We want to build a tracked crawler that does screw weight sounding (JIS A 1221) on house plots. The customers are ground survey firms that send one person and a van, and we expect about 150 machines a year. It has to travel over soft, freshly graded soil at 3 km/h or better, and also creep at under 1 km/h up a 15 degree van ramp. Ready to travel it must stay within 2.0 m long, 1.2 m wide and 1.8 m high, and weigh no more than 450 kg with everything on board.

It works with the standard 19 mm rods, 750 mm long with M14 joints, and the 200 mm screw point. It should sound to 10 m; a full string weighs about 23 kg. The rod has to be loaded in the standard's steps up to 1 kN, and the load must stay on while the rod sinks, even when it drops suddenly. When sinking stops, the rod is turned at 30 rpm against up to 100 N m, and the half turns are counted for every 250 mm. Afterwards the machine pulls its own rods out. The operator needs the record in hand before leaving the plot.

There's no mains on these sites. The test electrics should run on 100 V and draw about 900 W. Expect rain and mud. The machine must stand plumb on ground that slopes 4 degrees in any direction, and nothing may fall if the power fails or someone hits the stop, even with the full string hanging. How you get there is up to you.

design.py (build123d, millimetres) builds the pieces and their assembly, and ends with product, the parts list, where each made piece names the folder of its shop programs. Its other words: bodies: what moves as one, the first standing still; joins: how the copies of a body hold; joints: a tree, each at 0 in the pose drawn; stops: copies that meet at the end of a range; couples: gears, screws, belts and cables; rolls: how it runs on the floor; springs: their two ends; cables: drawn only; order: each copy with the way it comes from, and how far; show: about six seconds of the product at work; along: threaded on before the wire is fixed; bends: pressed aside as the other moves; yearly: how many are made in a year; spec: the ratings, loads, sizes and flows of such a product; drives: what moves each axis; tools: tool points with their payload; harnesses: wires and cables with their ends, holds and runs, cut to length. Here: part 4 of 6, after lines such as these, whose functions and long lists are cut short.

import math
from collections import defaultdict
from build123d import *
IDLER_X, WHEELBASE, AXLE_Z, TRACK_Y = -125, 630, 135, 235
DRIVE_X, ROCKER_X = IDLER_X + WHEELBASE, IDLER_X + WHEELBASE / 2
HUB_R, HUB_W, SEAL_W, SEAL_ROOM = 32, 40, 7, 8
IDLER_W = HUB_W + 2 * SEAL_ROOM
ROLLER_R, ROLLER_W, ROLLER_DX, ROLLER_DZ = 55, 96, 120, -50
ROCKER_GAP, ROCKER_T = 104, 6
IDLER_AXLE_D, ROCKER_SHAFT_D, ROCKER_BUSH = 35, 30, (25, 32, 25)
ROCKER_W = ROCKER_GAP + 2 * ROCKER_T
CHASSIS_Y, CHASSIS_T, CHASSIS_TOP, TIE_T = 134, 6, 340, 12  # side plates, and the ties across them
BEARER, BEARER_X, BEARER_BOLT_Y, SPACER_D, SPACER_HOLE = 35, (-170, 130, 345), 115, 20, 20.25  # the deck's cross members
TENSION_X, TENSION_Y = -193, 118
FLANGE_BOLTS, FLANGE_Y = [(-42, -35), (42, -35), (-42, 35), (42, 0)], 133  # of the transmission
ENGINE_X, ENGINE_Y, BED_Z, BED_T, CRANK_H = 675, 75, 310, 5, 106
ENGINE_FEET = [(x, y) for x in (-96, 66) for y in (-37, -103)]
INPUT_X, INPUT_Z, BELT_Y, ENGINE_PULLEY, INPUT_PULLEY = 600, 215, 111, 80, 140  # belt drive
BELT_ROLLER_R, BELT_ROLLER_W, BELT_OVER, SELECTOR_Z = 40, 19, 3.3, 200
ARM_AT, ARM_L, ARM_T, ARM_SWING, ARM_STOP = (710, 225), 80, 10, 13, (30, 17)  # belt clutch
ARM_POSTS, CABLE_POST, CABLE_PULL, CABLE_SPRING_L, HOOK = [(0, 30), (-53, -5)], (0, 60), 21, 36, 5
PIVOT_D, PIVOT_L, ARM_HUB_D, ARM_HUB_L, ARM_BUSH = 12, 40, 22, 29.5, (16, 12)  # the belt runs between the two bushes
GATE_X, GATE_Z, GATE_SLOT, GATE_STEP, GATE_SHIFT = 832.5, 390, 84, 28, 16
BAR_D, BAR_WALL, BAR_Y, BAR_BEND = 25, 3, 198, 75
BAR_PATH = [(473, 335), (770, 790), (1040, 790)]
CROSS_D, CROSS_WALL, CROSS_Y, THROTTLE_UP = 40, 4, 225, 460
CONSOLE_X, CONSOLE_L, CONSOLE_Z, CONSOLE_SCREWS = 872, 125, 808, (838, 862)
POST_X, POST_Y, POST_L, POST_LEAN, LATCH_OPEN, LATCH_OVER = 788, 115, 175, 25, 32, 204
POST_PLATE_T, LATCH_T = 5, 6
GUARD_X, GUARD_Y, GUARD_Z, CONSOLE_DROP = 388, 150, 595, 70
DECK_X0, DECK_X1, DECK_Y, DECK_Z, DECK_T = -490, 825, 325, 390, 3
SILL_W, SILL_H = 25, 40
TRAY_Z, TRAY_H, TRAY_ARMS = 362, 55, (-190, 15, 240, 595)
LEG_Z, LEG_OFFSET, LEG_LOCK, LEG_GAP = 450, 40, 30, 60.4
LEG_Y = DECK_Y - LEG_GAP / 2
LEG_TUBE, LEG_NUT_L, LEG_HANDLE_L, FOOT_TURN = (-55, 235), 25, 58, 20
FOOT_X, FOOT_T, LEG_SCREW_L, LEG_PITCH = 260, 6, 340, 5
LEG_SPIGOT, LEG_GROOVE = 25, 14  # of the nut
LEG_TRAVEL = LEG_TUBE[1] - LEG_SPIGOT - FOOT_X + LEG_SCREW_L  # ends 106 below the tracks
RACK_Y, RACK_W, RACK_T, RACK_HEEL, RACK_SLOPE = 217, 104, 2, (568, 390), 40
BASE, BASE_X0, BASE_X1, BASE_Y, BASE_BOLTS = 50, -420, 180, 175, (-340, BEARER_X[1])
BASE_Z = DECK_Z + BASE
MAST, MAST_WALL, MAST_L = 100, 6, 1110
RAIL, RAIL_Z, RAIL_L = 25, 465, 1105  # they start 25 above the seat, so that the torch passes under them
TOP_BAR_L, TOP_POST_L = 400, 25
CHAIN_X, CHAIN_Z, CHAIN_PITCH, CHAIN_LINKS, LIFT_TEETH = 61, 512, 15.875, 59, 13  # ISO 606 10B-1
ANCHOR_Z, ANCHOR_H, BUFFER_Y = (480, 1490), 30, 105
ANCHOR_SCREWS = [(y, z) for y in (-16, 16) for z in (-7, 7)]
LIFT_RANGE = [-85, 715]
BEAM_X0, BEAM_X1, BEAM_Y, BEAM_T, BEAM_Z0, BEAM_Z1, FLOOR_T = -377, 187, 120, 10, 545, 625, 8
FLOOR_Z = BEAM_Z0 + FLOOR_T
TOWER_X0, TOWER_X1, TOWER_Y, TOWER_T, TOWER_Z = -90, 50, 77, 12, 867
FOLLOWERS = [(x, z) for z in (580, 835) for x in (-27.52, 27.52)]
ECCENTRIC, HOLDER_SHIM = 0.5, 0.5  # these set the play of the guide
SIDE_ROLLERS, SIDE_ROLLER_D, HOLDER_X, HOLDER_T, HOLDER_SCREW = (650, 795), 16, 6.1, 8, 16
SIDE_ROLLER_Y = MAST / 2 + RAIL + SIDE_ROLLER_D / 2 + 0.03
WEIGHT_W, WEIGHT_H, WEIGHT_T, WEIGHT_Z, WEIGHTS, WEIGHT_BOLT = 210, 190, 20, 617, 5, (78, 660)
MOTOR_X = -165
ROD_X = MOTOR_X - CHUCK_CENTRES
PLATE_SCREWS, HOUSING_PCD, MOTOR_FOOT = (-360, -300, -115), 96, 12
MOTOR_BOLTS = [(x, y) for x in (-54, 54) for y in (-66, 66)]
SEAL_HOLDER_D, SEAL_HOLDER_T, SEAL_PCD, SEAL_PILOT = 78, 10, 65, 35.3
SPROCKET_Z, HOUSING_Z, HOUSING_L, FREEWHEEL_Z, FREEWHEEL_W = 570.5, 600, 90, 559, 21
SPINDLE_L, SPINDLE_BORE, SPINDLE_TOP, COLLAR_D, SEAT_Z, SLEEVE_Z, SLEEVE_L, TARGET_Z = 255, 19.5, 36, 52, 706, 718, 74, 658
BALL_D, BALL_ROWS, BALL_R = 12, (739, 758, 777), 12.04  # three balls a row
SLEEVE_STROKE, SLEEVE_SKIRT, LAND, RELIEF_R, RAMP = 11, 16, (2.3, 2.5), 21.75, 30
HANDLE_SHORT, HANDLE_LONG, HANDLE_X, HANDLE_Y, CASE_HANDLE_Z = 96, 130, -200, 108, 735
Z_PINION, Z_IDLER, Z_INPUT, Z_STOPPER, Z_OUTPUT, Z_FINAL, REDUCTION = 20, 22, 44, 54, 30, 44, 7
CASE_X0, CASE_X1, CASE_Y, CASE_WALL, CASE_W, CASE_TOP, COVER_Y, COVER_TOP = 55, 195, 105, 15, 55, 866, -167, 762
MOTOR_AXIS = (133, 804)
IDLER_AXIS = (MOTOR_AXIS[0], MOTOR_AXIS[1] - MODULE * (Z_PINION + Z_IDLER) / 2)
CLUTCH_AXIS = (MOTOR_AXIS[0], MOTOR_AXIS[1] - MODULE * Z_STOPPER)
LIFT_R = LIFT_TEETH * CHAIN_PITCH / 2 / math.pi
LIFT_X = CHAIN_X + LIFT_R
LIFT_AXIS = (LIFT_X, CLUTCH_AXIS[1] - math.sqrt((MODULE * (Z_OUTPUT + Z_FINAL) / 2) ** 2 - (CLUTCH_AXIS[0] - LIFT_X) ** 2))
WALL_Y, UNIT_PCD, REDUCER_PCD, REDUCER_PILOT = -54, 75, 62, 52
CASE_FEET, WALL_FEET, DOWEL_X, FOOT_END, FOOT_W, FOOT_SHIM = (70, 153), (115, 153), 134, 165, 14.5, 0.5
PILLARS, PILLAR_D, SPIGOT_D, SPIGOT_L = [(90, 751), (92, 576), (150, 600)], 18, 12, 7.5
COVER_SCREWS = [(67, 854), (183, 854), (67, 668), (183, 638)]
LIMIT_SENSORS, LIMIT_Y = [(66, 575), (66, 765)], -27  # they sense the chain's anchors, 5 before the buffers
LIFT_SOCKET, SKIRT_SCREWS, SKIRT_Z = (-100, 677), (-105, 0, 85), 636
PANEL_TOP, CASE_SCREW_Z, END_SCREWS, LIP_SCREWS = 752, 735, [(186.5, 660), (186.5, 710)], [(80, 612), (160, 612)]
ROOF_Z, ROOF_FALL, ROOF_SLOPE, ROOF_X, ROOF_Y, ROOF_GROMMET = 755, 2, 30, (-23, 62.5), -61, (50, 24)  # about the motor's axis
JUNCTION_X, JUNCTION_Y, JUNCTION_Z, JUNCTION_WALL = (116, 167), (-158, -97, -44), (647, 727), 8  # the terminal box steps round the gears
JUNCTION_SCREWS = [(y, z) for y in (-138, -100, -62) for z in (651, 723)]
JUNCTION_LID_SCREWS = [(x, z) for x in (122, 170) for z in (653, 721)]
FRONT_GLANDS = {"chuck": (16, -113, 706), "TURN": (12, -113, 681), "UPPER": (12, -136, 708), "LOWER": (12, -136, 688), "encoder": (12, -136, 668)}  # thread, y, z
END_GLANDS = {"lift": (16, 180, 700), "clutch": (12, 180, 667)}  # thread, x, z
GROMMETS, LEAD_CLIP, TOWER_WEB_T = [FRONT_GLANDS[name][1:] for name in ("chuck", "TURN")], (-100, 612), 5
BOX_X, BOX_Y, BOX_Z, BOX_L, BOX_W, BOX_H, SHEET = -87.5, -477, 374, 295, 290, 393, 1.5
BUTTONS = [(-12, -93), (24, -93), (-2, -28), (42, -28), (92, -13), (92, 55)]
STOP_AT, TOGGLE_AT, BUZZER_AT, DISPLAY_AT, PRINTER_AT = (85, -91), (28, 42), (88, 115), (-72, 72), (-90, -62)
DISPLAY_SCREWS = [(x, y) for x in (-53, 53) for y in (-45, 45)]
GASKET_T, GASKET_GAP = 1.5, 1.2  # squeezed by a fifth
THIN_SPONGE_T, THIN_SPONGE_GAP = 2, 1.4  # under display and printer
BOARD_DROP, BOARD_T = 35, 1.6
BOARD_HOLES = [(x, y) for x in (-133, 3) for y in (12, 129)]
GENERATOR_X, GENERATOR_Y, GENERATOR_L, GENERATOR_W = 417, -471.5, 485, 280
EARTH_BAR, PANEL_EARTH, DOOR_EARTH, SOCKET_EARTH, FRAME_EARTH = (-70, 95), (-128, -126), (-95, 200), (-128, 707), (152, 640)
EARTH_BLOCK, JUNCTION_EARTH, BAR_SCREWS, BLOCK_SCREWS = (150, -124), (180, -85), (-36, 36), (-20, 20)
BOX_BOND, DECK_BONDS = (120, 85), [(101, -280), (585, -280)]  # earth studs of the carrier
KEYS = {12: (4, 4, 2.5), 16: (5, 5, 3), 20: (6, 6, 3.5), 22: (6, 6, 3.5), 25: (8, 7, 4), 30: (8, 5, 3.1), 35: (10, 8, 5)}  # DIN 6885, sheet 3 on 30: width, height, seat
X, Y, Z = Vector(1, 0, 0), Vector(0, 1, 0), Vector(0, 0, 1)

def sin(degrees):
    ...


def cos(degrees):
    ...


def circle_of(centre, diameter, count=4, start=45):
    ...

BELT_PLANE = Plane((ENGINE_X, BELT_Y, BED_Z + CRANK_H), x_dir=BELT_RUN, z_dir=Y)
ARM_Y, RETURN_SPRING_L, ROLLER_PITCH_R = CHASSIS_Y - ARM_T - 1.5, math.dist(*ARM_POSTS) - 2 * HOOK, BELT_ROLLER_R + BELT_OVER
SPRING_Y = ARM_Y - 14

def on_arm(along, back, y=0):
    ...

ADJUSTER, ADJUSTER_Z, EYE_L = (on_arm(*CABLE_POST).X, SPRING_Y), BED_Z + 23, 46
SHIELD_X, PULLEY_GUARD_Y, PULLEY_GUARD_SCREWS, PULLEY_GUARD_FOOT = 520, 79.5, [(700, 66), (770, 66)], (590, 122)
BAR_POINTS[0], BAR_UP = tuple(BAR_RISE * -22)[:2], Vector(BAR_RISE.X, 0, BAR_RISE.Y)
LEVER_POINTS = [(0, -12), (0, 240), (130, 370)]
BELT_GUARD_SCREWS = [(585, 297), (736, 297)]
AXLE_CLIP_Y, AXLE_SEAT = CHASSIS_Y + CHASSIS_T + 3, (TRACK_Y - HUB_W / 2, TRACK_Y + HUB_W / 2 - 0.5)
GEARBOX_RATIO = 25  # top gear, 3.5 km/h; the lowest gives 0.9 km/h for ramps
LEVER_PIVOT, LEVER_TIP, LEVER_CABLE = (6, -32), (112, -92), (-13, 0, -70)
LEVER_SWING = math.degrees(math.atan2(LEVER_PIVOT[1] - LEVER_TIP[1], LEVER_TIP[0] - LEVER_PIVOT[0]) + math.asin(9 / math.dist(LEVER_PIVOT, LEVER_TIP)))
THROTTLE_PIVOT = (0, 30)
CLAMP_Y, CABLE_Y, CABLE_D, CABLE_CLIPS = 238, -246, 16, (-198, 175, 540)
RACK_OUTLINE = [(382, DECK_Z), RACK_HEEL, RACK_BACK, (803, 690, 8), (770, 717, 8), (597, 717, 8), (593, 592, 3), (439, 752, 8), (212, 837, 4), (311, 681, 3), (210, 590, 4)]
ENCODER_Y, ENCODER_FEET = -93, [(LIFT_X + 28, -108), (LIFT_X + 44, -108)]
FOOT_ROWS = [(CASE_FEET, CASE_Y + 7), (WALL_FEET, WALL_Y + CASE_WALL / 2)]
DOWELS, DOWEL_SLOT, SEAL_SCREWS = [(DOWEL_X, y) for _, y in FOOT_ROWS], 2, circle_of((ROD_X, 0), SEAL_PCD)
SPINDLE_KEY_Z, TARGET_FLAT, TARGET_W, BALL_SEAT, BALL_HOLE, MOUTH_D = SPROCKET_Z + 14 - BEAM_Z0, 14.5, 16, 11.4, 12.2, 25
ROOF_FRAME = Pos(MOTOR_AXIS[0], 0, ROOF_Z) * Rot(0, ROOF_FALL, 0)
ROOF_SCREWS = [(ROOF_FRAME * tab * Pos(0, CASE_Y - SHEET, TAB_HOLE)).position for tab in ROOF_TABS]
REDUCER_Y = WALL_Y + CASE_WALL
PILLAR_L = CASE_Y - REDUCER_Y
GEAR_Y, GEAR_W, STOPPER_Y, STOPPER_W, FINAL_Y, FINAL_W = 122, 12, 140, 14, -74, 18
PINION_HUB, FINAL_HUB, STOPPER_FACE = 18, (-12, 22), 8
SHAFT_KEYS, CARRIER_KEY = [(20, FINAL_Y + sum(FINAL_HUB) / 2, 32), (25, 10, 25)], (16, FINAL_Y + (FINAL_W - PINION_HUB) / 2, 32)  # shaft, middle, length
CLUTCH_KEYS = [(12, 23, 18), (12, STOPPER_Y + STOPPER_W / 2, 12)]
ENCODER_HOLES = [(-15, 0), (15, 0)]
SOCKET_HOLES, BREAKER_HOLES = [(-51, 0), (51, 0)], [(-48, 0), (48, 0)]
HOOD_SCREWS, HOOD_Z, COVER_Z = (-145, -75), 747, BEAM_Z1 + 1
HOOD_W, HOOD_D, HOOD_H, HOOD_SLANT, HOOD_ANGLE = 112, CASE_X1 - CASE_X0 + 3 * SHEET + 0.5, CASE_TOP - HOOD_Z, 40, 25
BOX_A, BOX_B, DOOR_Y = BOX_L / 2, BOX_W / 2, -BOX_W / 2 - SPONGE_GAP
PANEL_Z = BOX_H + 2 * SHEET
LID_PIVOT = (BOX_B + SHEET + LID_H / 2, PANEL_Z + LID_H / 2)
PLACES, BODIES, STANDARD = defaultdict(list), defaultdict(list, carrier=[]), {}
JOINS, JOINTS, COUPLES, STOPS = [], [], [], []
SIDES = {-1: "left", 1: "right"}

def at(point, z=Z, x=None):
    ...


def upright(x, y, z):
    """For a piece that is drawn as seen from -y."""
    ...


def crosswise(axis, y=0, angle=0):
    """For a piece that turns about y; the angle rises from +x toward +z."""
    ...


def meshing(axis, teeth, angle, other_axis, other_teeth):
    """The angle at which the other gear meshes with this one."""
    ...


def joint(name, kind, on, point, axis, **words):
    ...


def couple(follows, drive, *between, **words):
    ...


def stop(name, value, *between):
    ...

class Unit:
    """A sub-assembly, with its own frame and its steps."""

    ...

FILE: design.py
def build_gearbox():
    u = Unit("transmission")
    parts = [u.copy("Gearbox", Pos(DRIVE_X, 0, AXLE_Z))]
    for s, side in SIDES.items():
        parts.append(u.copy("Gearbox axle", at((DRIVE_X, 0, AXLE_Z), Y * s), joint(f"{side} track", "hinge", "carrier", (DRIVE_X, s * TRACK_Y, AXLE_Z), -Y)))
    place, body = crosswise((INPUT_X, INPUT_Z)), joint("gearbox input", "hinge", "carrier", (INPUT_X, 40, INPUT_Z), -Y)
    parts.append(u.copy("Gearbox input", place, body))
    swing = math.degrees(math.atan2(GATE_SLOT / 2, GATE_Z - SELECTOR_Z) - math.asin(6 / math.hypot(GATE_SLOT / 2, GATE_Z - SELECTOR_Z)))
    lever = joint("gear lever", "turn-slide", "carrier", (DRIVE_X + 220, 0, SELECTOR_Z), X, range={"turn": [-swing, swing], "slide": [-GATE_SHIFT, GATE_SHIFT]},
                  holds_by=["Gearbox selector-1", "Gearbox-1"])
    for s in SIDES:
        stop(lever + ".turn", s * swing, "Gear lever-1", "Gear gate-1")
        stop(lever + ".slide", s * GATE_SHIFT, "Gear lever-1", "Gear gate-1")
    u.step(parts + [u.copy("Gearbox selector", Pos(GATE_X, 0, SELECTOR_Z), lever)])
    fit_pulley(u, "Input pulley", place, BELT_Y, body)
    couple(body, "left track", "Gearbox input-1", "Gearbox axle-1", ratio=-GEARBOX_RATIO, unit=True)
    couple("right track", body, "Gearbox axle-2", "Gearbox input-1", ratio=-1 / GEARBOX_RATIO, unit=True)
    return u


def fit_pulley(u, piece, shaft, z, body):
    u.key(20, z - 8, 25, shaft, body)
    pulley = u.put(piece, shaft * Pos(0, 0, z), Y * 50, body)
    u.screws("Set screw", 6, 8, [(shaft * Pos(20.5, 0, z - 17)).position], shaft.x_axis.direction, body, glue=pulley)


def build_engine():
    u, foot = Unit("engine"), Pos(ENGINE_X, ENGINE_Y, BED_Z)
    crank, body = crosswise((ENGINE_X, BED_Z + CRANK_H), ENGINE_Y), joint("crankshaft", "hinge", "carrier", (ENGINE_X, ENGINE_Y, BED_Z + CRANK_H), -Y)
    u.step([u.copy(piece, foot) for piece in ("Engine", "Engine fan cover", "Engine air cleaner", "Engine tank")] + [u.copy("Engine shaft", crank, body)])
    fit_pulley(u, "Engine pulley", crank, BELT_Y - ENGINE_Y, body)
    couple(body, "gearbox input", "Engine pulley-1", "Input pulley-1", belt="V-belt-1")
    return u


def fit_spring_post(u, post, face, length):
    u.nuts(6, [on_arm(*post, face)], -Y, kind="Nut")
    u.screws("Cap screw", 6, length, [on_arm(*post, SPRING_Y - 2)], -Y)


def fit_belt_clutch(u):
    arm = Unit("clutch arm", joint("tension arm", "hinge", "carrier", on_arm(0, 0, ARM_Y + ARM_T / 2), Y, range=[-ARM_SWING, 0], after={"clutch lever": LEVER_SWING}))
    lever, seat = arm.put("Tension arm", at(on_arm(0, 0, ARM_Y), Y, Z)), at(on_arm(ARM_L, 0, ARM_Y - 2), -Y)
    hub = arm.put("Arm hub", at(on_arm(0, 0, ARM_Y), -Y), Y * -20, weld=lever)
    for y, way, held in ((ARM_Y + ARM_T, -Y, lever), (ARM_Y - ARM_HUB_L, Y, hub)):
        arm.put("Arm bush", at(on_arm(0, 0, y), way), way * -20, press=held)
    arm.washers(10, [on_arm(ARM_L, 0, ARM_Y)], -Y)
    arm.step([arm.copy("Belt roller ring", seat), arm.copy("Belt roller", seat, joint("tension roller", "hinge", arm.body, on_arm(ARM_L, 0, BELT_Y), Y))], Y * -20)
    arm.screws("Bolt", 10, 30, [seat.position - Y * BELT_ROLLER_W], -Y, glue=lever)
    for post in (ARM_POSTS[0], CABLE_POST):
        fit_spring_post(arm, post, ARM_Y, 25)
    u.put("Arm shim", at(on_arm(0, 0, CHASSIS_Y), -Y), Y * -35)
    u.fit(arm, Z * -280)
    pivot = u.put("Arm pivot", at(on_arm(0, 0, CHASSIS_Y - 1), -Y), Y * -60)  # its nut clamps shim and side plate against its shoulder
    u.nuts(10, [on_arm(0, 0, CHASSIS_Y + CHASSIS_T)], Y, kind="Nut", glue=pivot)
    stop(arm.body, 0, lever, *u.screws("Cap screw", 6, 6, [on_arm(*ARM_STOP, CHASSIS_Y)], -Y))
    fit_spring_post(u, ARM_POSTS[1], CHASSIS_Y, 35)
    u.put("Return spring", at(RETURN_SPRING[0], RETURN_SPRING[1] - RETURN_SPRING[0], Y), Y * -20)
    u.nuts(6, [(*ADJUSTER, BED_Z)], Z, kind="Nut")
    u.put("Cable adjuster", Pos(*ADJUSTER, ADJUSTER_Z), Z * 40)
    u.nuts(6, [(*ADJUSTER, BED_Z - BED_T)], -Z, kind="Nut")
    u.put("Cable eye", Pos(CABLE_SPRING[1]), [Z * -20, Y * -30], joint("cable eye", "slide", "carrier", (*ADJUSTER, BED_Z - BED_T), Z, range=[0, CABLE_PULL]))
    u.put("Cable spring", Pos(CABLE_SPRING[0]), Y * -25)


POSTS = [on_arm(*post, SPRING_Y) for post in ARM_POSTS]
RETURN_SPRING = [a + (b - a).normalized() * HOOK for a, b in (POSTS, POSTS[::-1])]
CABLE_SPRING = [on_arm(*CABLE_POST, SPRING_Y) + Z * (HOOK + end) for end in (0, CABLE_SPRING_L)]


def build_rocker(s):
    y, side = s * TRACK_Y, SIDES[s]
    u = Unit(f"{side} bogie", joint(f"{side} rocker", "hinge", "carrier", (ROCKER_X, y, AXLE_Z), Y, range=[-3, 3], holds_by="load"))  # the track ends its swing
    hub = u.put("Rocker hub", upright(ROCKER_X, y, AXLE_Z))
    for e in SIDES:
        u.put("Rocker plate", upright(ROCKER_X, y + e * ROCKER_GAP / 2 + ROCKER_T * (e > 0), AXLE_Z), Y * e * 20, weld=hub)
    for e in SIDES:
        u.put("Rocker bush", at((ROCKER_X, y + e * ROCKER_W / 2, AXLE_Z), Y * -e), Y * e * 25, press=hub)
    for dx, end in ((-ROLLER_DX, "front"), (ROLLER_DX, "rear")):
        centre = Vector(ROCKER_X + dx, y, AXLE_Z + ROLLER_DZ)
        r = Unit(f"{side} {end} roller unit", joint(f"{side} {end} roller", "hinge", u.body, centre, -Y))
        roller = r.put("Track roller", at(centre, Y))
        axle = r.copy("Roller axle", at(centre, Y), u.body)
        for e in SIDES:
            r.bearing("6202", at(centre + Y * e * (ROLLER_W / 2 - SEAL_ROOM), Y * -e), Y * e * 30, (u.body,), (r.body, roller))
            if e < 0:
                r.step([axle], Y * 110)
        for e in SIDES:
            r.put("Roller spacer", at(centre + Y * e * (ROLLER_W / 2 - SEAL_ROOM), Y * e), Y * e * 15, u.body)
            r.put("Roller seal", at(centre + Y * e * ROLLER_W / 2, Y * -e), Y * e * 15, press=roller)
        u.fit(r, Z * -100)
        for e in SIDES:
            u.screws("Bolt", 8, 20, [centre + Y * e * ROCKER_W / 2], Y * e, glue=axle)
        couple(r.body, f"{side} track", roller, f"Sprocket wheel-{1 + (s > 0)}", belt=f"Track-{1 + (s > 0)}")
    return u


def fit_running_gear(u):
    axle = u.put("Idler axle", upright(IDLER_X, 0, AXLE_Z), Y * 420)
    u.screws("Bolt", 10, 110, [(TENSION_X - 10, s * TENSION_Y, AXLE_Z) for s in SIDES], -X)
    u.nuts(10, [(IDLER_X + IDLER_AXLE_D / 2, s * TENSION_Y, AXLE_Z) for s in SIDES], X)
    for s, side in SIDES.items():
        out, centre = Y * s, Vector(IDLER_X, s * TRACK_Y, AXLE_Z)
        idler = Unit(f"{side} idler unit", joint(f"{side} idler", "hinge", "carrier", centre, -Y))
        wheel = idler.put("Idler wheel", at(centre, out))
        for e in SIDES:
            idler.bearing("6004", at(centre + Y * e * HUB_W / 2, Y * -e), Y * e * 25, ("carrier",), (idler.body, wheel))
            if e < 0:
                idler.put("Idler spacer", at(centre, Y), Y * 40, "carrier")
        idler.put("Idler seal", at(centre - out * IDLER_W / 2, out), out * -10, press=wheel)
        u.put("Thrust washer", at((IDLER_X, s * AXLE_CLIP_Y, AXLE_Z), -out), out * 120)
        u.circlip(IDLER_AXLE_D, at((IDLER_X, s * AXLE_CLIP_Y, AXLE_Z), out), travel=120)
        u.fit(idler, out * 80)
        u.fit(build_rocker(s), out * 140)
        for x, width, washer, d, t, held in ((IDLER_X, HUB_W, "Axle washer", 8, 2, axle), (ROCKER_X, ROCKER_W + 0.4, "Wheel washer", 10, 2.5, "Rocker shaft-1")):
            end = Vector(x, s * (TRACK_Y + width / 2), AXLE_Z)
            u.put(washer, at(end, out), out * 20)
            u.screws("Bolt", d, 20, [end + out * t], out, glue=held)
        u.put("Hub cap", at(centre + out * IDLER_W / 2, out), out * 15, idler.body, press=wheel)
        shaft, body = at((DRIVE_X, 0, AXLE_Z), out), f"{side} track"
        sprocket = u.put("Sprocket wheel", shaft * Pos(0, 0, TRACK_Y), out * 80, body)
        u.put("Sprocket washer", shaft * Pos(0, 0, TRACK_Y + HUB_W / 2), out * 20, body)
        u.screws("Bolt", 12, 25, [shaft.position + out * (TRACK_Y + HUB_W / 2 + 6)], out, body, glue=f"Gearbox axle-{1 + (s > 0)}")
        u.step([track := u.copy("Track", Pos(ROCKER_X, s * TRACK_Y, AXLE_Z))], in_place="wound")  # levered on with the idlers slid back
        couple(idler.body, body, wheel, sprocket, belt=track)


def fit_power_train(u):
    fit_belt_clutch(u)
    u.fit(build_engine(), Z * 520)
    u.screws("Bolt", 8, 20, u.washers(8, [(ENGINE_X + x, ENGINE_Y + y, BED_Z - BED_T) for x, y in ENGINE_FEET], -Z), -Z, glue="Engine-1")
    u.fit(build_gearbox(), Z * -220)
    for s in SIDES:
        u.put("Gearbox shim", upright(DRIVE_X, max(s * CHASSIS_Y, s * FLANGE_Y), AXLE_Z), Z * -120)
        heads = u.washers(10, [(DRIVE_X + x, s * (CHASSIS_Y + CHASSIS_T), AXLE_Z + z) for x, z in FLANGE_BOLTS], Y * s)
        u.screws("Bolt", 10, 25, heads, Y * s, glue="Gearbox-1")
    u.step([u.copy("V-belt", BELT_PLANE.location)], in_place="wound")  # slipped over both pulleys while slack
    u.put("Belt guard", upright(0, CHASSIS_Y + CHASSIS_T + SHEET, 0), Z * 400)
    u.screws("Button screw", 6, 10, [(x, CHASSIS_Y + CHASSIS_T + SHEET, z) for x, z in BELT_GUARD_SCREWS], Y)
    u.put("Pulley guard", upright(0, PULLEY_GUARD_Y, 0), Z * -200)
    u.screws("Button screw", 5, 8, [(x, y, BED_Z - BED_T - SHEET) for x, y in PULLEY_GUARD_SCREWS], -Z)
    u.screws("Button screw", 6, 16, [(PULLEY_GUARD_FOOT[0], CHASSIS_Y + CHASSIS_T, PULLEY_GUARD_FOOT[1])], Y)
    u.nuts(6, [(PULLEY_GUARD_FOOT[0], CHASSIS_Y - SHEET, PULLEY_GUARD_FOOT[1])], -Y, [Y * -12, Z * -100])
    u.put("Gear lever", upright(GATE_X, 0, SELECTOR_Z), Z * 230, "gear lever")
    u.put("Spring pin", at((GATE_X, -11, SELECTOR_Z), Y), Y * -30, "gear lever", press="Gearbox selector-1")
    tip, way = Vector(GATE_X + LEVER_POINTS[-1][0], 0, SELECTOR_Z + LEVER_POINTS[-1][1]), (X + Z).normalized()
    u.put("Gear knob", at(tip, way), way * 25, "gear lever", press="Gear lever-1")


HAND_LEVERS = {"left steering lever": Pos(907, -BAR_Y, BAR_PATH[2][1]), "right steering lever": Pos(907, BAR_Y, BAR_PATH[2][1]),
               "clutch lever": Pos(886, -BAR_Y, BAR_PATH[2][1]) * Rot(90, 0, 0)}
ENGINE_SWITCH = Vector(886, BAR_Y, BAR_PATH[2][1])
THROTTLE_FRAME = at(Vector(BAR_PATH[0][0], -BAR_Y, BAR_PATH[0][1]) + BAR_UP * THROTTLE_UP, -Y, BAR_UP)


def fit_controls(u):
    c, (end, z) = Unit("console"), BAR_PATH[2]
    console = c.put("Console", Pos(CONSOLE_X, 0, CONSOLE_Z))
    foot = c.put("Post plate", Pos(POST_X, 0, CONSOLE_Z), Z * 30, weld=console)
    for s in SIDES:
        post = Pos(POST_X, s * POST_Y, CONSOLE_Z + POST_PLATE_T) * Rot(0, -POST_LEAN, 0)
        c.put("Rest post", post, Z * 30, weld=foot)
    face, out = (post * Pos(-12.5, 0, POST_L - 15)).position, -post.x_axis.direction
    latch = joint("latch", "hinge", "carrier", face, out, holds_by=["Wave washer-1", "Latch bar-1"], range=[-LATCH_OPEN, LATCH_OVER])
    c.put("Wave washer", at(face, out), out * 10)
    c.put("Latch bar", at(face + out * 0.5, out, post.z_axis.direction * sin(LATCH_OPEN) - Y * cos(LATCH_OPEN)), out * 10, latch)
    c.screws("Bolt", 8, 45, [face + out * (LATCH_T + 0.5)], out)
    stop(latch, -LATCH_OPEN, "Latch bar-1", *c.screws("Cap screw", 8, 35, [face - Y * 2 * POST_Y], out))
    stop(latch, LATCH_OVER, "Latch bar-1", "Handlebar-2")
    c.nuts(8, [face - out * 25, face - out * 25 - Y * 2 * POST_Y], -out)
    for s in SIDES:
        c.put("Guard rail", upright(GUARD_X, s * GUARD_Y, DECK_Z), X * -30, weld=console)
    u.fit(c, Z * 150)
    for s in SIDES:
        u.screws("Button screw", 6, 35, [(x, s * (BAR_Y + BAR_D / 2), z) for x in CONSOLE_SCREWS], Y * s)
        u.nuts(6, [(x, s * (BAR_Y - BAR_D / 2 - 2), z) for x in CONSOLE_SCREWS], Y * -s)
    u.put("Engine switch", Pos(ENGINE_SWITCH), X * 180, clamp="Handlebar-2")
    for name, place in reversed(HAND_LEVERS.items()):  # springs at their cables' far ends draw them back
        n = 1 + (place.position.Y > 0)
        joint(name, "hinge", "carrier", (place * Pos(LEVER_PIVOT[0], 0, LEVER_PIVOT[1])).position, -place.y_axis.direction, range=[0, LEVER_SWING], holds_by="hand")
        u.step([u.copy("Lever perch", place, clamp=f"Handlebar-{n}"), u.copy("Lever blade", place, name)], X * 180)
    COUPLES.append({"follows": "cable eye", "drive": "clutch lever", "ratio": CABLE_PULL / LEVER_SWING, "cable": True})  # its spring draws the arm after it
    throttle = joint("throttle", "hinge", "carrier", (THROTTLE_FRAME * Pos(*THROTTLE_PIVOT, 25)).position, -Y, range=[-40, 40], holds_by=["Throttle lever-1", "Throttle body-1"])
    u.step([u.copy("Throttle body", THROTTLE_FRAME), u.copy("Throttle lever", THROTTLE_FRAME, throttle)], Y * -30)
    u.screws("Button screw", 6, 45, [THROTTLE_FRAME.position - Y * 22], -Y)
    u.nuts(6, [THROTTLE_FRAME.position + Y * BAR_D / 2], Y)
    for s in SIDES:
        u.put("Grip", at((end, s * BAR_Y, z), X), X * 130, press=f"Handlebar-{1 + (s > 0)}")


LEG_FRAMES = {f"{end} {side} leg": (Pos(x, s * LEG_Y, LEG_Z) * Rot(0, 0, 90 - 90 * e), s * e)
              for end, x, e in (("front", DECK_X0 + 20, -1), ("rear", DECK_X1 - 20, 1)) for s, side in SIDES.items()}
RACK_UP = Vector(-sin(RACK_SLOPE), 0, cos(RACK_SLOPE))
RACK_FLOOR = at((RACK_HEEL[0], RACK_Y, RACK_HEEL[1]), RACK_UP, Y.cross(RACK_UP))
ROD_FRAME = RACK_FLOOR * Pos(22, 0, RACK_T)
SPARE_FRAME = Pos(412, RACK_Y, 412) * Rot(0, -37, 0)
POINT_AT = (650, RACK_Y + RACK_W / 2, 505)


def weld_rack():
    u = Unit("rack")
    inner = u.put("Rack side", upright(RACK_HEEL[0], RACK_Y, RACK_HEEL[1]))
    for s in (150, 440):
        u.put("Rod guide", ROD_FRAME * Pos(0, 0, s), Y * 120, weld=inner)
    for piece, s in (("Spare rod heel", -RACK_T), ("Spare rod guide", 30), ("Spare rod guide", 255)):
        u.put(piece, SPARE_FRAME * Pos(0, 0, s), Y * 120, weld=inner)
    across = [u.put("Point holder", Pos(POINT_AT), Y * 120, weld=inner), u.put("Rack bottom", RACK_FLOOR * Pos(0, RACK_W / 2, 0), Y * 120, weld=inner)]
    for a, b in ((RACK_OUTLINE[-1], RACK_OUTLINE[0]), (RACK_OUTLINE[6], RACK_OUTLINE[7])):
        run = Vector(b[0] - a[0], 0, b[1] - a[1]).normalized()
        across.append(u.put("Rack wall", at(Vector(a[0], RACK_Y + RACK_W / 2, a[1]) + run * 5, run.cross(Y), run), Y * 120, weld=inner))
    u.put("Rack side", upright(RACK_HEEL[0], RACK_Y + RACK_W + RACK_T, RACK_HEEL[1]), Y * 50, weld=across)
    return u


def weld_deck():
    u, sill_z = Unit("deck"), DECK_Z - DECK_T - SILL_H / 2
    deck = u.put("Deck plate", Pos(0, 0, DECK_Z - DECK_T))
    sills = {s: u.put("Deck sill", at((DECK_X0, s * (DECK_Y - SILL_W / 2), sill_z), X), Z * -50, weld=deck) for s in SIDES}
    under = DECK_Z - DECK_T - BEARER
    bearers = [u.put("Mast bearer" if x in BASE_BOLTS else "Deck bearer", upright(x, 0, under + BEARER / 2), Z * -50, weld=[deck, *sills.values()]) for x in BEARER_X]
    for s in SIDES:
        rail = u.put("Deck end rail", at((DECK_X0 + SILL_W / 2, s * (DECK_Y - SILL_W), sill_z), Y * -s), Z * -50, weld=[deck, sills[s]])
        stringer = u.put("Deck stringer", at((0, s * BASE_Y, under + BEARER / 2), X), Z * -50, weld=[deck, rail, bearers[0]])
        for y, places, tubes in ((BEARER_BOLT_Y, BEARER_X, bearers), (BASE_Y, BASE_BOLTS, (stringer, bearers[1]))):
            for x, tube in zip(places, tubes):
                u.put("Bearer spacer", Pos(x, s * y, under), Z * -50, weld=tube)
        u.put("Deck loop", upright(-140, s * 218, DECK_Z), Z * 20, weld=deck)
    for frame, outer in LEG_FRAMES.values():
        web = u.put("Leg stop", frame * at((-45, 0, DECK_Z - LEG_Z), X), Z * 50, weld=deck)
        for piece, s, base in (("Inner leg cheek", -outer, deck), ("Outer leg cheek", outer, sills[1 if frame.position.Y > 0 else -1])):
            u.put(piece, frame * upright(0, s * LEG_GAP / 2 + 6 * (s > 0), 0), Z * 160, weld=[base, web])
    arms = [u.put("Tray arm", upright(x, -DECK_Y, TRAY_Z - 7.5), Y * -30, weld=sills[-1]) for x in TRAY_ARMS]
    u.put("Box tray", Pos(BOX_X, BOX_Y, TRAY_Z), Z * 150, weld=arms[:2])
    u.put("Generator tray", Pos(GENERATOR_X, GENERATOR_Y, TRAY_Z), Z * 150, weld=arms[2:])
    u.fit(weld_rack(), Z * 150)
    JOINS.extend([f"Rack side-{n}", deck, "weld"] for n in (1, 2))
    u.earth_stud(deck, DECK_T, (*DECK_BONDS[0], DECK_Z), Z)
    u.earth_stud(deck, DECK_T, (*DECK_BONDS[1], DECK_Z - DECK_T), -Z)
    return u


def fit_leg(u, name, frame, outer):
    leg, on_screw = Unit(name + " unit", name, frame), lambda x: at((x, 0, LEG_OFFSET), X)
    out, pivot = leg.way(Y * outer), frame.position
    pin = joint(name + " pin", "slide", "carrier", leg.point(-LEG_LOCK, 0, 0), out, range=[0, 90], loose=True)
    joint(name, "hinge", "carrier", pivot, leg.way(Y), range=[0, 90], after={pin: 90}, holds_by=[f"Leg pin-{len(PLACES['Leg pin']) + 1}", f"Leg knuckle-{len(PLACES['Leg pin']) + 1}"])
    knuckle = leg.put("Leg knuckle", at((0, 0, 0), X))
    tube = leg.put("Leg tube", on_screw(0), Z * 30, weld=knuckle)
    mouth = leg.point(LEG_TUBE[1], 0, LEG_OFFSET)
    wing = Unit(name + " wing nut", joint(name + " nut", "hinge", name, mouth, leg.way(-X)), frame)
    nut = wing.put("Leg nut", on_screw(LEG_TUBE[1]))
    for s in SIDES:
        way = (Y * s).rotate(Axis.X, FOOT_TURN + 45)
        wing.put("Leg handle", at(Vector(LEG_TUBE[1] + 12, 0, LEG_OFFSET) + way * 22.5, way), way * 20, weld=nut)
    jack = Unit(name + " foot", joint(name + " screw", "screw", wing.body, mouth, leg.way(X), pitch=LEG_PITCH, range=[-360 * (FOOT_X - LEG_TUBE[1] - LEG_NUT_L) / LEG_PITCH, 360 * LEG_TRAVEL / LEG_PITCH]), frame)
    screw = jack.put("Leg screw", on_screw(FOOT_X - LEG_SCREW_L))
    foot = jack.put("Leg foot", on_screw(FOOT_X) * Rot(0, 0, FOOT_TURN), X * 20, weld=screw)
    jack.fit(wing, X * -LEG_SCREW_L)
    for end, piece in zip(JOINTS[-1]["range"], (foot, jack.put("Screw stop", on_screw(FOOT_X - LEG_SCREW_L) * Rot(180, 0, 0), X * -20, weld=screw))):
        stop(jack.body, end, piece, nut)
    leg.fit(jack, X * 330)
    for s in SIDES:
        leg.screws("Button screw", 5, 6, [(LEG_TUBE[1] - LEG_GROOVE, s * 20, LEG_OFFSET)], Y * s, glue=tube)
    u.fit(leg, leg.way(X) * 130)
    u.screws("Bolt", 12, 90, [pivot + out * (LEG_GAP / 2 + 6)], out)
    u.nuts(12, [pivot - out * (LEG_GAP / 2 + 6)], -out)
    u.put("Leg pin", at(leg.point(-LEG_LOCK, 0, 0) + out * (LEG_GAP / 2 + 6), out, out.cross(Z)), out * 95, pin)
    stop(name, 0, knuckle, knuckle.replace("knuckle", "stop"))
    stop(name, 90, tube, "Deck plate-1")


def build_mast():
    u, z = Unit("mast and base"), DECK_Z + BASE / 2
    seat = u.put("Mast seat", upright(0, 0, z))
    tubes = [u.put("Base tube", at((0, s * BASE_Y, z), X), Y * s * 30, weld=seat) for s in SIDES]
    for s, tube in zip(SIDES, tubes):
        u.step([u.copy("Base spacer", Pos(x, s * BASE_Y, DECK_Z), weld=tube) for x in BASE_BOLTS], Z * 60)
    u.put("Base cross tube", upright(-232, 0, z), Z * 60, weld=tubes)
    column = Unit("column")  # welded, stress relieved and milled before it goes on the base
    mast = column.put("Mast", Pos(0, 0, BASE_Z), weld=seat)
    column.put("Chain strip", at((MAST / 2, 0, CHAIN_Z), X), X * 30, weld=mast)
    for s in SIDES:
        column.put("Rail", Pos(0, s * (MAST + RAIL) / 2, RAIL_Z) * Rot(0, 0, 90 - 90 * s), Y * s * 30, weld=mast)
    u.fit(column, Z * 30)
    for s in SIDES:
        u.put("Buffer", Pos(0, s * BUFFER_Y, BASE_Z), Z * 20)
    chain = Unit("fixed chain")
    links = chain.copy("Lift chain", upright(CHAIN_X, 0, CHAIN_Z))
    ends = list(zip((-Z, Z), (CHAIN_Z, CHAIN_Z + CHAIN_LINKS * CHAIN_PITCH), ANCHOR_Z))
    chain.step([links] + [chain.copy("Chain bolt", at((CHAIN_X, 0, pin), way)) for way, pin, _ in ends])
    for way, _, h in ends:
        chain.put("Chain anchor", Pos(CHAIN_X, 0, h), way * 70)
        chain.nuts(10, [Vector(CHAIN_X, 0, h) + way * ANCHOR_H / 2], way, way * 30)
    u.fit(chain, X * 40)
    u.screws("Cap screw", 6, 30, [(CHAIN_X + 11, y, h + z) for h in ANCHOR_Z for y, z in ANCHOR_SCREWS], X, glue=mast)
    return u


def fit_side_roller(u, name, s, z):
    r, seat = Unit(name + " unit", "lift"), Vector(HOLDER_X, s * SIDE_ROLLER_Y, z)
    r.put("Roller holder", at(seat, X, Y * s))
    r.step([r.copy("Side roller stud", at(seat, -X)), roller := r.copy("Side roller", at(seat, -X), joint(name, "hinge", "lift", (0, seat.Y, z), X))], X * -20)
    r.nuts(6, r.washers(6, [seat + X * HOLDER_T], X), X, kind="Nut")
    feet = [Vector(HOLDER_X + HOLDER_T / 2, s * (TOWER_Y + TOWER_T), z + e * HOLDER_SCREW) for e in SIDES]
    u.step([u.copy("Holder shim", at(p, Y * s)) for p in feet], Y * s * 10)
    u.fit(r, Y * s * 25)
    u.screws("Cap screw", 4, 20, [p + Y * s * (HOLDER_SHIM + 10) for p in feet], Y * s)
    couple(name, "lift", roller, f"Rail-{1 + (s > 0)}", friction=True)


def weld_carriage():
    u = Unit("carriage frame", joint("lift", "slide", "carrier", (0, 0, 700), Z, range=LIFT_RANGE))
    floor = u.put("Carriage floor", Pos(0, 0, BEAM_Z0))
    cheeks = [u.put("Tower cheek", upright(0, s * TOWER_Y + TOWER_T * (s > 0), FLOOR_Z), Z * 30, weld=floor) for s in SIDES]
    u.put("Tower front", at((TOWER_X0 - 5, 0, FLOOR_Z), X), X * -30, weld=[floor, *cheeks])
    top = u.put("Tower top", Pos(0, 0, TOWER_Z), Z * 30, weld=cheeks)
    sides = [u.put("Beam side", upright(0, s * BEAM_Y + BEAM_T * (s > 0), BEAM_Z0), Y * s * 30, weld=floor) for s in SIDES]
    web = u.put("Tower web", at((TOWER_X1 - TOWER_WEB_T, -BEAM_Y, FLOOR_Z), X), X * 30, weld=[cheeks[0], sides[0]])
    u.put("Beam front", at((BEAM_X0 - 8, 0, BEAM_Z0), X), X * -30, weld=[floor, *sides])
    u.put("Beam rear", at((BEAM_X1, 0, BEAM_Z0), X), X * 30, weld=[floor, *sides])
    for s, side in SIDES.items():
        for k, (x, z) in enumerate(FOLLOWERS):
            place, body = at((x, s * TOWER_Y, z), Y * -s, Z), joint(f"{side} follower {k + 1}", "hinge", "lift", (x, s * (TOWER_Y - 7.5), z), Y)
            u.step([u.copy("Follower stud", place), roller := u.copy("Follower roller", place, body)], [Y * s * -55, Z * 330])
            couple(body, "lift", roller, f"Rail-{1 + (s > 0)}", friction=True)
        outside = s * (TOWER_Y + TOWER_T)
        u.nuts(12, u.washers(12, [(x, outside, z) for x, z in FOLLOWERS], Y * s), Y * s, kind="Thin nut", pitch=1.5)
        for z, level in zip(SIDE_ROLLERS, ("lower", "upper")):
            fit_side_roller(u, f"{side} {level} side roller", s, z)
    for y, z in GROMMETS:
        u.put("Plate grommet", at((TOWER_X1 - TOWER_WEB_T, y, z), X), X * -15, snap=web)
    u.put("Lead clip", LEAD_CLIP_FRAME, X * 20)
    u.screws("Button screw", 4, 6, [LEAD_CLIP_FRAME.position + X * 1.5], X)
    stop("lift", LIFT_RANGE[0], floor, "Buffer-1")
    stop("lift", LIFT_RANGE[1], top, "Top pad-1")
    return u

def build_chuck():
    u, on_rod = Unit("chuck unit", "lift"), lambda z: Pos(ROD_X, 0, z) * Rot(0, 0, 90)
    chuck = joint("chuck", "hinge", "lift", (ROD_X, 0, HOUSING_Z + HOUSING_L / 2), -Z)
    shaft = joint("chuck motor shaft", "hinge", "lift", (MOTOR_X, 0, BEAM_Z1), -Z)
    sleeve = joint("sleeve", "slide", chuck, (ROD_X, 0, BALL_ROWS[0]), -Z, range=[0, SLEEVE_STROKE])
    u.put("Chuck plate", Pos(0, 0, BEAM_Z1 - 10))
    for s in SIDES:
        u.handle("Short handle", HANDLE_SHORT, (HANDLE_X, s * HANDLE_Y, BEAM_Z1), X, Z, 10, 20)
    housing = u.put("Spindle housing", Pos(ROD_X, 0, HOUSING_Z + HOUSING_L / 2), Z * 60)
    u.screws("Cap screw", 8, 20, [(x, y, BEAM_Z1 + 12) for x, y in circle_of((ROD_X, 0), HOUSING_PCD)], Z, glue="Chuck plate-1")
    u.bearing("6007", on_rod(HOUSING_Z + HOUSING_L - 14), Z * 20, (chuck, "Spindle-1"), ("lift",))
    spindle = u.put("Spindle", on_rod(BEAM_Z0), Z * 160, chuck)
    u.bearing("6007", on_rod(HOUSING_Z), Z * -80, (chuck, spindle), ("lift",))
    u.circlip(35, at((ROD_X, 0, HOUSING_Z), -Z), chuck, 60)
    u.key(35, SPINDLE_KEY_Z, 25, on_rod(BEAM_Z0), chuck)
    driven = u.put("Spindle sprocket", on_rod(SPROCKET_Z), Z * -60, chuck)
    u.circlip(35, at((ROD_X, 0, SPROCKET_Z), -Z), chuck, 30)
    u.put("Proximity switch", at((ROD_X, -20, TARGET_Z), -Y), Y * -25)
    u.nuts(8, [(ROD_X, -39, TARGET_Z)], -Y, Y * -25, "Thin nut", 1)
    u.put("Sleeve spring", on_rod(SEAT_Z), Z * 100, chuck)
    for k in range(3):
        balls = [on_rod(z) * Rot(0, 0, 120 * k) * Pos(BALL_R, 0, 0) for z in BALL_ROWS]
        u.step([u.copy("Ball", place, chuck) for place in balls], balls[0].x_axis.direction * 15)
    release = u.put("Release sleeve", on_rod(SLEEVE_Z), Z * 110, sleeve)
    stop(sleeve, 0, release, u.put("Sleeve washer", on_rod(SLEEVE_Z + SLEEVE_L), Z * 15, chuck))
    stop(sleeve, SLEEVE_STROKE, release, spindle)
    u.circlip(SPINDLE_TOP, on_rod(SLEEVE_Z + SLEEVE_L + 2), chuck)
    end = Pos(MOTOR_X, 0, FREEWHEEL_Z) * Rot(0, 0, -90)
    u.step([u.copy("Chuck motor", Pos(MOTOR_X, 0, BEAM_Z1)), u.copy("Chuck motor shaft", end, shaft)], Z * 250)
    u.screws("Bolt", 10, 25, u.washers(10, [(MOTOR_X + x, y, BEAM_Z1 + MOTOR_FOOT) for x, y in MOTOR_BOLTS], Z), Z, glue="Chuck plate-1")
    u.put("Freewheel key", end * Pos(15 - KEYS[30][2], 0, 0), end.x_axis.direction * 10, shaft)
    hub = Unit("freewheel hub", shaft)
    driver = hub.put("Motor sprocket", end * Pos(0, 0, SPROCKET_Z - FREEWHEEL_Z))
    for s in SIDES:
        hub.put("Chuck freewheel", end * Pos(0, 0, FREEWHEEL_W * (s > 0)), Z * s * 30, press=driver)
    u.fit(hub, Z * -60)
    u.circlip(30, at(end.position, -Z), shaft)
    u.step([chain := u.copy("Chuck chain", Pos(ROD_X, 0, SPROCKET_Z + 3.6))], in_place="wound")
    couple(shaft, chuck, driver, driven, belt=chain)
    seal = Unit("spindle seal", "lift")
    seal.put("Mud seal", Pos(ROD_X, 0, FLOOR_Z + SEAL_HOLDER_T - SEAL_W), Z * 20, press=seal.put("Seal holder", Pos(ROD_X, 0, FLOOR_Z)))
    u.fit(seal, Z * -30)
    return u


def screw_pillars(u, pillars, y, out):
    for pillar, (x, z) in zip(pillars, PILLARS):
        u.put("Pillar washer", at((x, y, z), out), out * 50)
        u.screws("Button screw", 6, 20, [Vector(x, y, z) + out * 3], out, come=out * 70, glue=pillar)


def screw_to_case(u, axis, held):
    u.screws("Cap screw", 5, 20, [(x, CASE_Y + 9, z) for x, z in circle_of(axis, UNIT_PCD)], Y, glue=held)


def build_lift_drive():
    u = Unit("lift drive", "lift")
    turning = lambda name, axis, y: joint(name, "hinge", "lift", (axis[0], y, axis[1]), Y)
    climb, carrier, clutch = turning("sprocket shaft", LIFT_AXIS, 0), turning("reducer carrier", CLUTCH_AXIS, -30), turning("clutch shaft", CLUTCH_AXIS, 100)
    idler, rotor, stopper = turning("intermediate gear", IDLER_AXIS, GEAR_Y), turning("lift rotor", MOTOR_AXIS, 80), turning("stopper gear", MOTOR_AXIS, STOPPER_Y)
    drum, per_mm = turning("clutch drum", CLUTCH_AXIS, CASE_Y), math.degrees(1 / LIFT_R)
    a_shaft = 180 + (LIFT_AXIS[1] - CHAIN_Z) % CHAIN_PITCH * per_mm + 360 * 3 / LIFT_TEETH
    a_carrier = meshing(LIFT_AXIS, Z_FINAL, a_shaft, CLUTCH_AXIS, Z_OUTPUT)
    a_idler = meshing(MOTOR_AXIS, Z_PINION, 0, IDLER_AXIS, Z_IDLER)
    a_input = meshing(IDLER_AXIS, Z_IDLER, a_idler, CLUTCH_AXIS, Z_INPUT)
    a_stopper = meshing(CLUTCH_AXIS, Z_STOPPER, 0, MOTOR_AXIS, Z_STOPPER)
    wall = lambda y: upright(CLUTCH_AXIS[0], y, CLUTCH_AXIS[1])
    # The motor only runs the lifting way. The clutch's drum turns with it, and slips on the rotor with the torque that the coil's current sets
    u.step([u.copy("Powder clutch", crosswise(CLUTCH_AXIS)), u.copy("Clutch bearing", crosswise(CLUTCH_AXIS)),
            u.copy("Clutch input", crosswise(CLUTCH_AXIS, 0, a_input), drum), u.copy("Clutch output", crosswise(CLUTCH_AXIS), clutch)])
    s, place = Unit("climbing shaft", climb), crosswise(LIFT_AXIS, 0, a_shaft)
    shaft = s.put("Sprocket shaft", place)
    s.key(*SHAFT_KEYS[1], place)
    sprocket = s.put("Lift sprocket", place * Pos(0, 0, -4.5), Y * 130)
    s.screws("Set screw", 6, 8, [(place * Pos(23.5, 0, 14.5)).position], place.x_axis.direction, glue=sprocket)
    # Both bearings are pressed on with a sleeve on the inner ring and the anvil under the shaft; their outer rings slide into the walls
    s.bearing("6004", crosswise(LIFT_AXIS, CASE_Y), Y * 20, (climb, shaft), ("lift",))
    s.bearing("6004", crosswise(LIFT_AXIS, REDUCER_Y - 12), Y * -85, (climb, shaft), ("lift",))
    u.fit(s, Z * -60)  # from the side: the clutch's rim lies between sprocket and bearing
    case = u.put("Gear case", wall(CASE_Y), Y * 60)
    screw_to_case(u, CLUTCH_AXIS, "Powder clutch-1")
    shed = Unit("roof", "lift", ROOF_FRAME)
    roof = shed.put("Drive roof", Pos(), glue=case)  # a bead of sealant along the case
    shed.put("Grommet", at((*ROOF_GROMMET, SHEET), -Z), Z * 10, snap=roof)
    shed.put("Roof kerb", Pos(0, 0, SHEET), Z * 10, glue=roof)
    u.fit(shed, Z * 120)
    u.screws("Button screw", 4, 8, ROOF_SCREWS, -Y)
    u.step([u.copy("Lift motor", crosswise(MOTOR_AXIS)), u.copy("Lift motor shaft", crosswise(MOTOR_AXIS), rotor)], Y * -60)
    screw_to_case(u, MOTOR_AXIS, "Lift motor-1")
    pillars = [u.put("Tie pillar", crosswise(p, CASE_Y - PILLAR_L / 2), Y * -20) for p in PILLARS]
    screw_pillars(u, pillars, CASE_Y + SPIGOT_L + 0.5, Y)
    u.key(22, GEAR_Y + GEAR_W / 2, 10, crosswise(CLUTCH_AXIS, 0, a_input), drum)
    u.put("Input gear", crosswise(CLUTCH_AXIS, GEAR_Y, a_input), Y * 45, drum)
    u.circlip(22, crosswise(CLUTCH_AXIS, GEAR_Y + GEAR_W), drum, 30)
    bushed = Unit("bushed gear", idler)
    bushed.put("Gear bush", crosswise(IDLER_AXIS, GEAR_Y + 1), Y * 20, press=bushed.put("Intermediate gear", crosswise(IDLER_AXIS, GEAR_Y, a_idler)))
    u.washers(10, [(IDLER_AXIS[0], CASE_Y + CASE_WALL, IDLER_AXIS[1])], Y)
    u.fit(bushed, Y * 45)
    u.put("Shoulder screw", crosswise(IDLER_AXIS, CASE_Y + CASE_WALL), Y * 60, glue=case)
    u.key(12, GEAR_Y + 7, 12, crosswise(MOTOR_AXIS), rotor)
    pinion = u.put("Pinion shaft", crosswise(MOTOR_AXIS, GEAR_Y - 1), Y * 45, rotor)
    lock = Unit("stopper", stopper)  # runs free until it would overtake the pinion: the carriage sinks no faster than the motor runs, and stands when that is braked
    lock.bearing("CSK20", crosswise(MOTOR_AXIS, STOPPER_Y), Y * 20, (rotor, pinion), (stopper, lock.put("Stopper gear", crosswise(MOTOR_AXIS, STOPPER_Y, a_stopper))))
    u.fit(lock, Y * 30)
    u.circlip(12, crosswise(MOTOR_AXIS, STOPPER_Y + STOPPER_W), rotor)
    for key in CLUTCH_KEYS:
        u.key(*key, crosswise(CLUTCH_AXIS), clutch)
    u.put("Transmission gear", crosswise(CLUTCH_AXIS, STOPPER_Y), Y * 30, clutch)
    u.circlip(12, crosswise(CLUTCH_AXIS, STOPPER_Y + STOPPER_W), clutch)
    u.put("Gear case gasket", wall(CASE_Y + CASE_W + GASKET_T), Y * 20)
    lid, outside = Unit("gear cover", "lift"), CASE_Y + CASE_W + GASKET_GAP + 3
    lid.put("Gear case cover", wall(outside))
    lid.step([lid.copy("Sealing washer", at((CLUTCH_AXIS[0] + s * HANDLE_SHORT / 2, outside - 3, CASE_HANDLE_Z), -Y)) for s in SIDES], Y * -10)
    lid.handle("Short handle", HANDLE_SHORT, (CLUTCH_AXIS[0], outside, CASE_HANDLE_Z), X, Y, 4, 12)
    u.fit(lid, Y * 20)
    u.screws("Button screw", 5, 16, [(x, outside, z) for x, z in COVER_SCREWS], Y)
    r = Unit("reducer and wall", "lift")
    r.put("Reducer wall", wall(REDUCER_Y))
    r.step([r.copy("Reducer", crosswise(CLUTCH_AXIS)), r.copy("Reducer sun", crosswise(CLUTCH_AXIS), clutch), r.copy("Reducer carrier", crosswise(CLUTCH_AXIS, 0, a_carrier), carrier)], Y * 50)
    r.screws("Cap screw", 5, 20, [(x, REDUCER_Y - 9, z) for x, z in circle_of(CLUTCH_AXIS, REDUCER_PCD)], -Y, glue="Reducer-1")
    for x, z in LIMIT_SENSORS:
        r.put("Proximity switch", at((x, LIMIT_Y, z), -Y), Y * -30)
    r.nuts(8, [(x, WALL_Y, z) for x, z in LIMIT_SENSORS], -Y, kind="Thin nut", pitch=1)
    r.screws("Cap screw", 4, 10, [(FRAME_EARTH[0], WALL_Y - 1, FRAME_EARTH[1])], -Y, glue="Reducer wall-1")  # over the frame's earth terminal
    u.fit(r, Y * -140)
    screw_pillars(u, pillars, WALL_Y, -Y)
    u.key(*CARRIER_KEY, crosswise(CLUTCH_AXIS, 0, a_carrier), carrier)
    u.put("Gear spacer", place * Pos(0, 0, FINAL_Y + FINAL_HUB[1]), Y * -75, climb)
    u.key(*SHAFT_KEYS[0], place, climb, [place.x_axis.direction * 4, Y * -70])
    for piece, axis, angle, d, hub, body in (("Output pinion", CLUTCH_AXIS, a_carrier, 16, PINION_HUB, carrier), ("Final gear", LIFT_AXIS, a_shaft, 20, -FINAL_HUB[0], climb)):
        u.put(piece, crosswise(axis, FINAL_Y, angle), Y * -75, body)
        u.circlip(d, at((axis[0], FINAL_Y - hub, axis[1]), -Y), body, 40)
    e, face = Unit("depth encoder", "lift"), upright(LIFT_X, ENCODER_Y, LIFT_AXIS[1])
    e.put("Encoder bracket", face)
    e.step([e.copy("Encoder", face * Pos(0, 0, SHEET)), e.copy("Encoder hub", face * Pos(0, 0, SHEET) * Rot(0, 0, 90), climb)], Y * -40)
    e.screws("Button screw", 3, 8, [(face * Pos(*p)).position for p in ENCODER_HOLES], Y)
    u.fit(e, Y * -35)
    u.screws("Set screw", 3, 4, [(face * Pos(0, 8, SHEET + 22.5)).position], Z, climb, glue="Encoder hub-1")
    couple(climb, "lift", sprocket, "Lift chain-1", ratio=-per_mm)
    couple(carrier, climb, "Output pinion-1", "Final gear-1", ratio=-Z_FINAL / Z_OUTPUT)
    couple(clutch, carrier, "Reducer sun-1", "Reducer carrier-1", ratio=REDUCTION, unit=True)
    couple(stopper, clutch, "Stopper gear-1", "Transmission gear-1", ratio=-1)
    couple(idler, rotor, "Intermediate gear-1", pinion, ratio=-Z_PINION / Z_IDLER)
    couple(drum, idler, "Input gear-1", "Intermediate gear-1", ratio=-Z_IDLER / Z_INPUT)
    return u


def fit_socket(u, middle, out, body=None):
    """It is wired outside its wall, and then screwed on from there."""
    u.put("Connector base", at(middle, out), out * 45, body)
    u.screws("Button screw", 4, 20, [Vector(middle) + Y * y + out * 12 for y, _ in SOCKET_HOLES], out, body)


GLANDS = {name: (d, Vector(JUNCTION_X[0], y, z), -X) for name, (d, y, z) in FRONT_GLANDS.items()}
GLANDS |= {name: (d, Vector(x, JUNCTION_Y[2], z), Y) for name, (d, x, z) in END_GLANDS.items()}
GLAND_OF, LEAD_CLIP_FRAME = {}, at((TOWER_X1, *LEAD_CLIP), X, Z)


def build_terminal_box():
    u, low = Unit("rear wall and terminal box", "lift"), JUNCTION_Z[0]
    panel = u.put("Socket panel", at((CASE_X1, 0, 0), X))
    u.step([u.copy("Clinch nut", at((x, COVER_Y + 2 * SHEET, z), Y), press=panel) for x, z in END_SCREWS], Y * 10)
    u.earth_stud(panel, SHEET, (CASE_X1, *SOCKET_EARTH), -X)
    box = Unit("glanded box", "lift")
    box.put("Terminal box", Pos(), glue=panel)
    for name, (d, seat, out) in GLANDS.items():
        GLAND_OF[name] = box.put("Gland" if d == 16 else "Small gland", at(seat, out), out * 15)
    box.put("Earth block", Pos(*EARTH_BLOCK, low + JUNCTION_WALL), X * 80)
    box.screws("Button screw", 4, 16, [(EARTH_BLOCK[0] + x, EARTH_BLOCK[1], low) for x in BLOCK_SCREWS], -Z)
    box.screws("Button screw", 4, 8, [(*JUNCTION_EARTH, low - 1)], -Z)  # over the terminal of the frame's earth wire
    u.fit(box, X * -30)
    u.screws("Button screw", 4, 10, [(CASE_X1 + SHEET, y, z) for y, z in JUNCTION_SCREWS], X)
    return u


def close_lift_drive(u):
    u.fit(build_terminal_box(), Y * -300)
    u.screws("Button screw", 5, 10, [(CASE_X1 + SHEET, y, SKIRT_Z) for y in SKIRT_SCREWS] + [(CASE_X1 + SHEET, CASE_Y + 7.5, CASE_SCREW_Z)], X, "lift")
    fit_socket(u, (CASE_X1 + SHEET, *LIFT_SOCKET), X, "lift")
    u.put("Terminal gasket", upright(0, JUNCTION_Y[0], 0), Y * -20, "lift")
    u.put("Terminal lid", upright(0, JUNCTION_Y[0] - GASKET_GAP, 0), Y * -20, "lift")
    u.screws("Button screw", 4, 12, [(x, JUNCTION_Y[0] - GASKET_GAP - 3, z) for x, z in JUNCTION_LID_SCREWS], -Y, "lift")
    cover = Unit("case cover", "lift")
    cover.put("Lift cover", upright(0, COVER_Y + SHEET, 0))
    cover.handle("Short handle", HANDLE_SHORT, ((CASE_X0 + CASE_X1 + SHEET) / 2, COVER_Y, CASE_HANDLE_Z), X, -Y, SHEET, 12)
    u.fit(cover, Y * -60)
    u.screws("Button screw", 4, 6, [(x, COVER_Y, z) for x, z in END_SCREWS], -Y, "lift")
    u.screws("Button screw", 5, 10, [(x, -BEAM_Y - BEAM_T - SHEET, z) for x, z in LIP_SCREWS], -Y, "lift")
    hood, corner = Unit("hood", "lift"), Vector(CASE_X1 + 2 * SHEET, COVER_Y, HOOD_Z)
    shell = hood.put("Motor hood", Pos(corner))
    hood.put("Hood end", upright(*corner), Y * -20, weld=shell)
    hood.put("Hood bulkhead", upright(*corner + Y * (HOOD_W + SHEET)), Y * 20, weld=shell)
    u.fit(hood, Z * 140)
    u.screws("Tapping screw", 4.2, 9.5, [(corner.X, y, COVER_TOP - 7) for y in HOOD_SCREWS], X, "lift")


def fit_tester(u):
    u.fit(build_mast(), Z * 120)
    for s in SIDES:
        u.put("Base clamp", Pos(BASE_BOLTS[0], s * BASE_Y, BASE_Z + 3) * Rot(0, 0, 90 - 90 * s), Z * 70)
    for x, clamp in zip(BASE_BOLTS, (3, 0)):
        u.screws("Bolt", 12, 110, [(x, s * BASE_Y, BASE_Z + clamp) for s in SIDES], Z)
    for s in SIDES:
        u.nuts(12, [(x, s * BASE_Y, DECK_Z - DECK_T - BEARER) for x in BASE_BOLTS], -Z, [Z * -30, Y * s * 500])
    u.screws("Bolt", 8, 20, [(BASE_BOLTS[0], s * CLAMP_Y, DECK_Z + 3) for s in SIDES], Z)
    u.nuts(8, [(BASE_BOLTS[0], s * CLAMP_Y, DECK_Z - DECK_T) for s in SIDES], -Z)
    c = weld_carriage()
    c.fit(build_chuck(), [Z * 150, X * -350])
    c.screws("Cap screw", 6, 20, [(x, s * (BEAM_Y + BEAM_T / 2), BEAM_Z1) for x in PLATE_SCREWS for s in SIDES], Z)
    c.step([c.copy("Holder washer", at((x, y, BEAM_Z0), -Z)) for x, y in SEAL_SCREWS], Z * -20)
    c.screws("Button screw", 5, 20, [(x, y, BEAM_Z0 - 2) for x, y in SEAL_SCREWS], -Z)
    u.fit(c, Z * 1050)
    bar, z = Unit("mast head"), RAIL_Z + RAIL_L + TOP_POST_L
    top = bar.put("Top bar", upright(0, 0, z + RAIL / 2))
    for s in SIDES:
        bar.put("Top post", Pos(0, s * (MAST + RAIL) / 2, RAIL_Z + RAIL_L), Z * -30, weld=top)
    for s in SIDES:
        bar.put("Top pad", Pos(0, s * 89, z), Z * -30, glue=top)
    u.fit(bar, Z * 30)
    u.screws("Cap screw", 8, 40, [(0, s * (MAST + RAIL) / 2, z + 2) for s in SIDES], Z, come=Z * 70)
    # The shims are picked to take out what welding has done to the floor, until the sprocket stands square to the chain
    u.step([u.copy("Foot shim", Pos(x, y, FLOOR_Z), "lift") for feet, y in FOOT_ROWS for x in feet], Z * 10)
    u.fit(build_lift_drive(), [X * 10.5, Z * 110, X * 200])
    for (feet, y), held in zip(FOOT_ROWS, ("Gear case-1", "Reducer wall-1")):
        u.put("Dowel", Pos(DOWEL_X, y, BEAM_Z0 + 2), Z * -20, "lift", press=held)
        u.screws("Button screw", 8, 25, [(x, y, BEAM_Z0) for x in feet], -Z, "lift", glue=held)
    u.screws("Button screw", 5, 8, [(x, y, FLOOR_Z + SHEET) for x, y in ENCODER_FEET], Z, "lift", [Z * 130, Y * -600])
    close_lift_drive(u)
    for k in range(1, WEIGHTS + 1):
        w, x = Unit(f"weight {k}", "lift"), BEAM_X0 - 8 - k * WEIGHT_T
        slab = w.put("Weight" if k < WEIGHTS else "Front weight", at((x, 0, WEIGHT_Z), X))
        for s in SIDES:
            w.put("Weight bail", at((x + WEIGHT_T / 2, s * WEIGHT_W / 2, WEIGHT_Z), X, Y * s), Y * s * 20, weld=slab)
        u.fit(w, X * -30)
    heads = u.washers(12, [(BEAM_X0, s * WEIGHT_BOLT[0], WEIGHT_BOLT[1]) for s in SIDES], X, "lift")
    u.screws("Bolt", 12, 110, heads, X, "lift", glue="Front weight-1")


BOX_FRAME = Pos(BOX_X, BOX_Y, BOX_Z)
BOARD_Z, BEZEL_Z = PANEL_Z - SHEET - BOARD_DROP, PANEL_Z + GASKET_GAP  # the board's upper face, and the lower one of the buttons' bezels
DISPLAY_Z = PANEL_Z + THIN_SPONGE_GAP  # and the printer's


def build_panel():
    u = Unit("panel", frame=BOX_FRAME)
    panel = u.put("Control panel", Pos(0, 0, PANEL_Z))
    for s in SIDES:
        u.put("Lid lug", at((s * (BOX_A + SHEET) - 2 * (s < 0), *LID_PIVOT), X), X * s * 20, weld=panel)
    u.earth_stud(panel, SHEET, (*PANEL_EARTH, PANEL_Z - SHEET), -Z)
    u.step([u.copy("Board stud", at((x, y, PANEL_Z), -Z), press=panel) for x, y in BOARD_HOLES], Z * 12)
    for piece, p in [*zip(["Function button"] * 4 + ["Start button"] * 2, BUTTONS), ("Stop button", STOP_AT), ("Buzzer", BUZZER_AT)]:
        u.put("Button seal", Pos(*p, PANEL_Z), Z * 10)
        u.put(piece, Pos(*p, BEZEL_Z), Z * 50)
        u.put("Button nut", at((*p, PANEL_Z - SHEET), -Z), Z * -50)
    u.put("Mode switch", Pos(*TOGGLE_AT, PANEL_Z - SHEET), Z * -30)
    u.put("Switch boot", Pos(*TOGGLE_AT, PANEL_Z), Z * 30)
    for piece, p, join in (("Printer", PRINTER_AT, {"snap": panel}), ("Display", DISPLAY_AT, {})):
        u.put(piece + " gasket", Pos(*p, PANEL_Z), Z * 10)
        u.put(piece, Pos(*p, DISPLAY_Z), Z * 50, **join)
    u.screws("Button screw", 3, 6, [(DISPLAY_AT[0] + x, DISPLAY_AT[1] + y, PANEL_Z - SHEET) for x, y in DISPLAY_SCREWS], -Z)
    u.step([u.copy("Board spacer", Pos(x, y, BOARD_Z)) for x, y in BOARD_HOLES], Z * -50)
    u.put("Controller board", Pos(0, 0, BOARD_Z - BOARD_T), Z * -50)
    u.screws("Button screw", 3, 8, [(x, y, BOARD_Z - BOARD_T) for x, y in BOARD_HOLES], -Z)
    return u
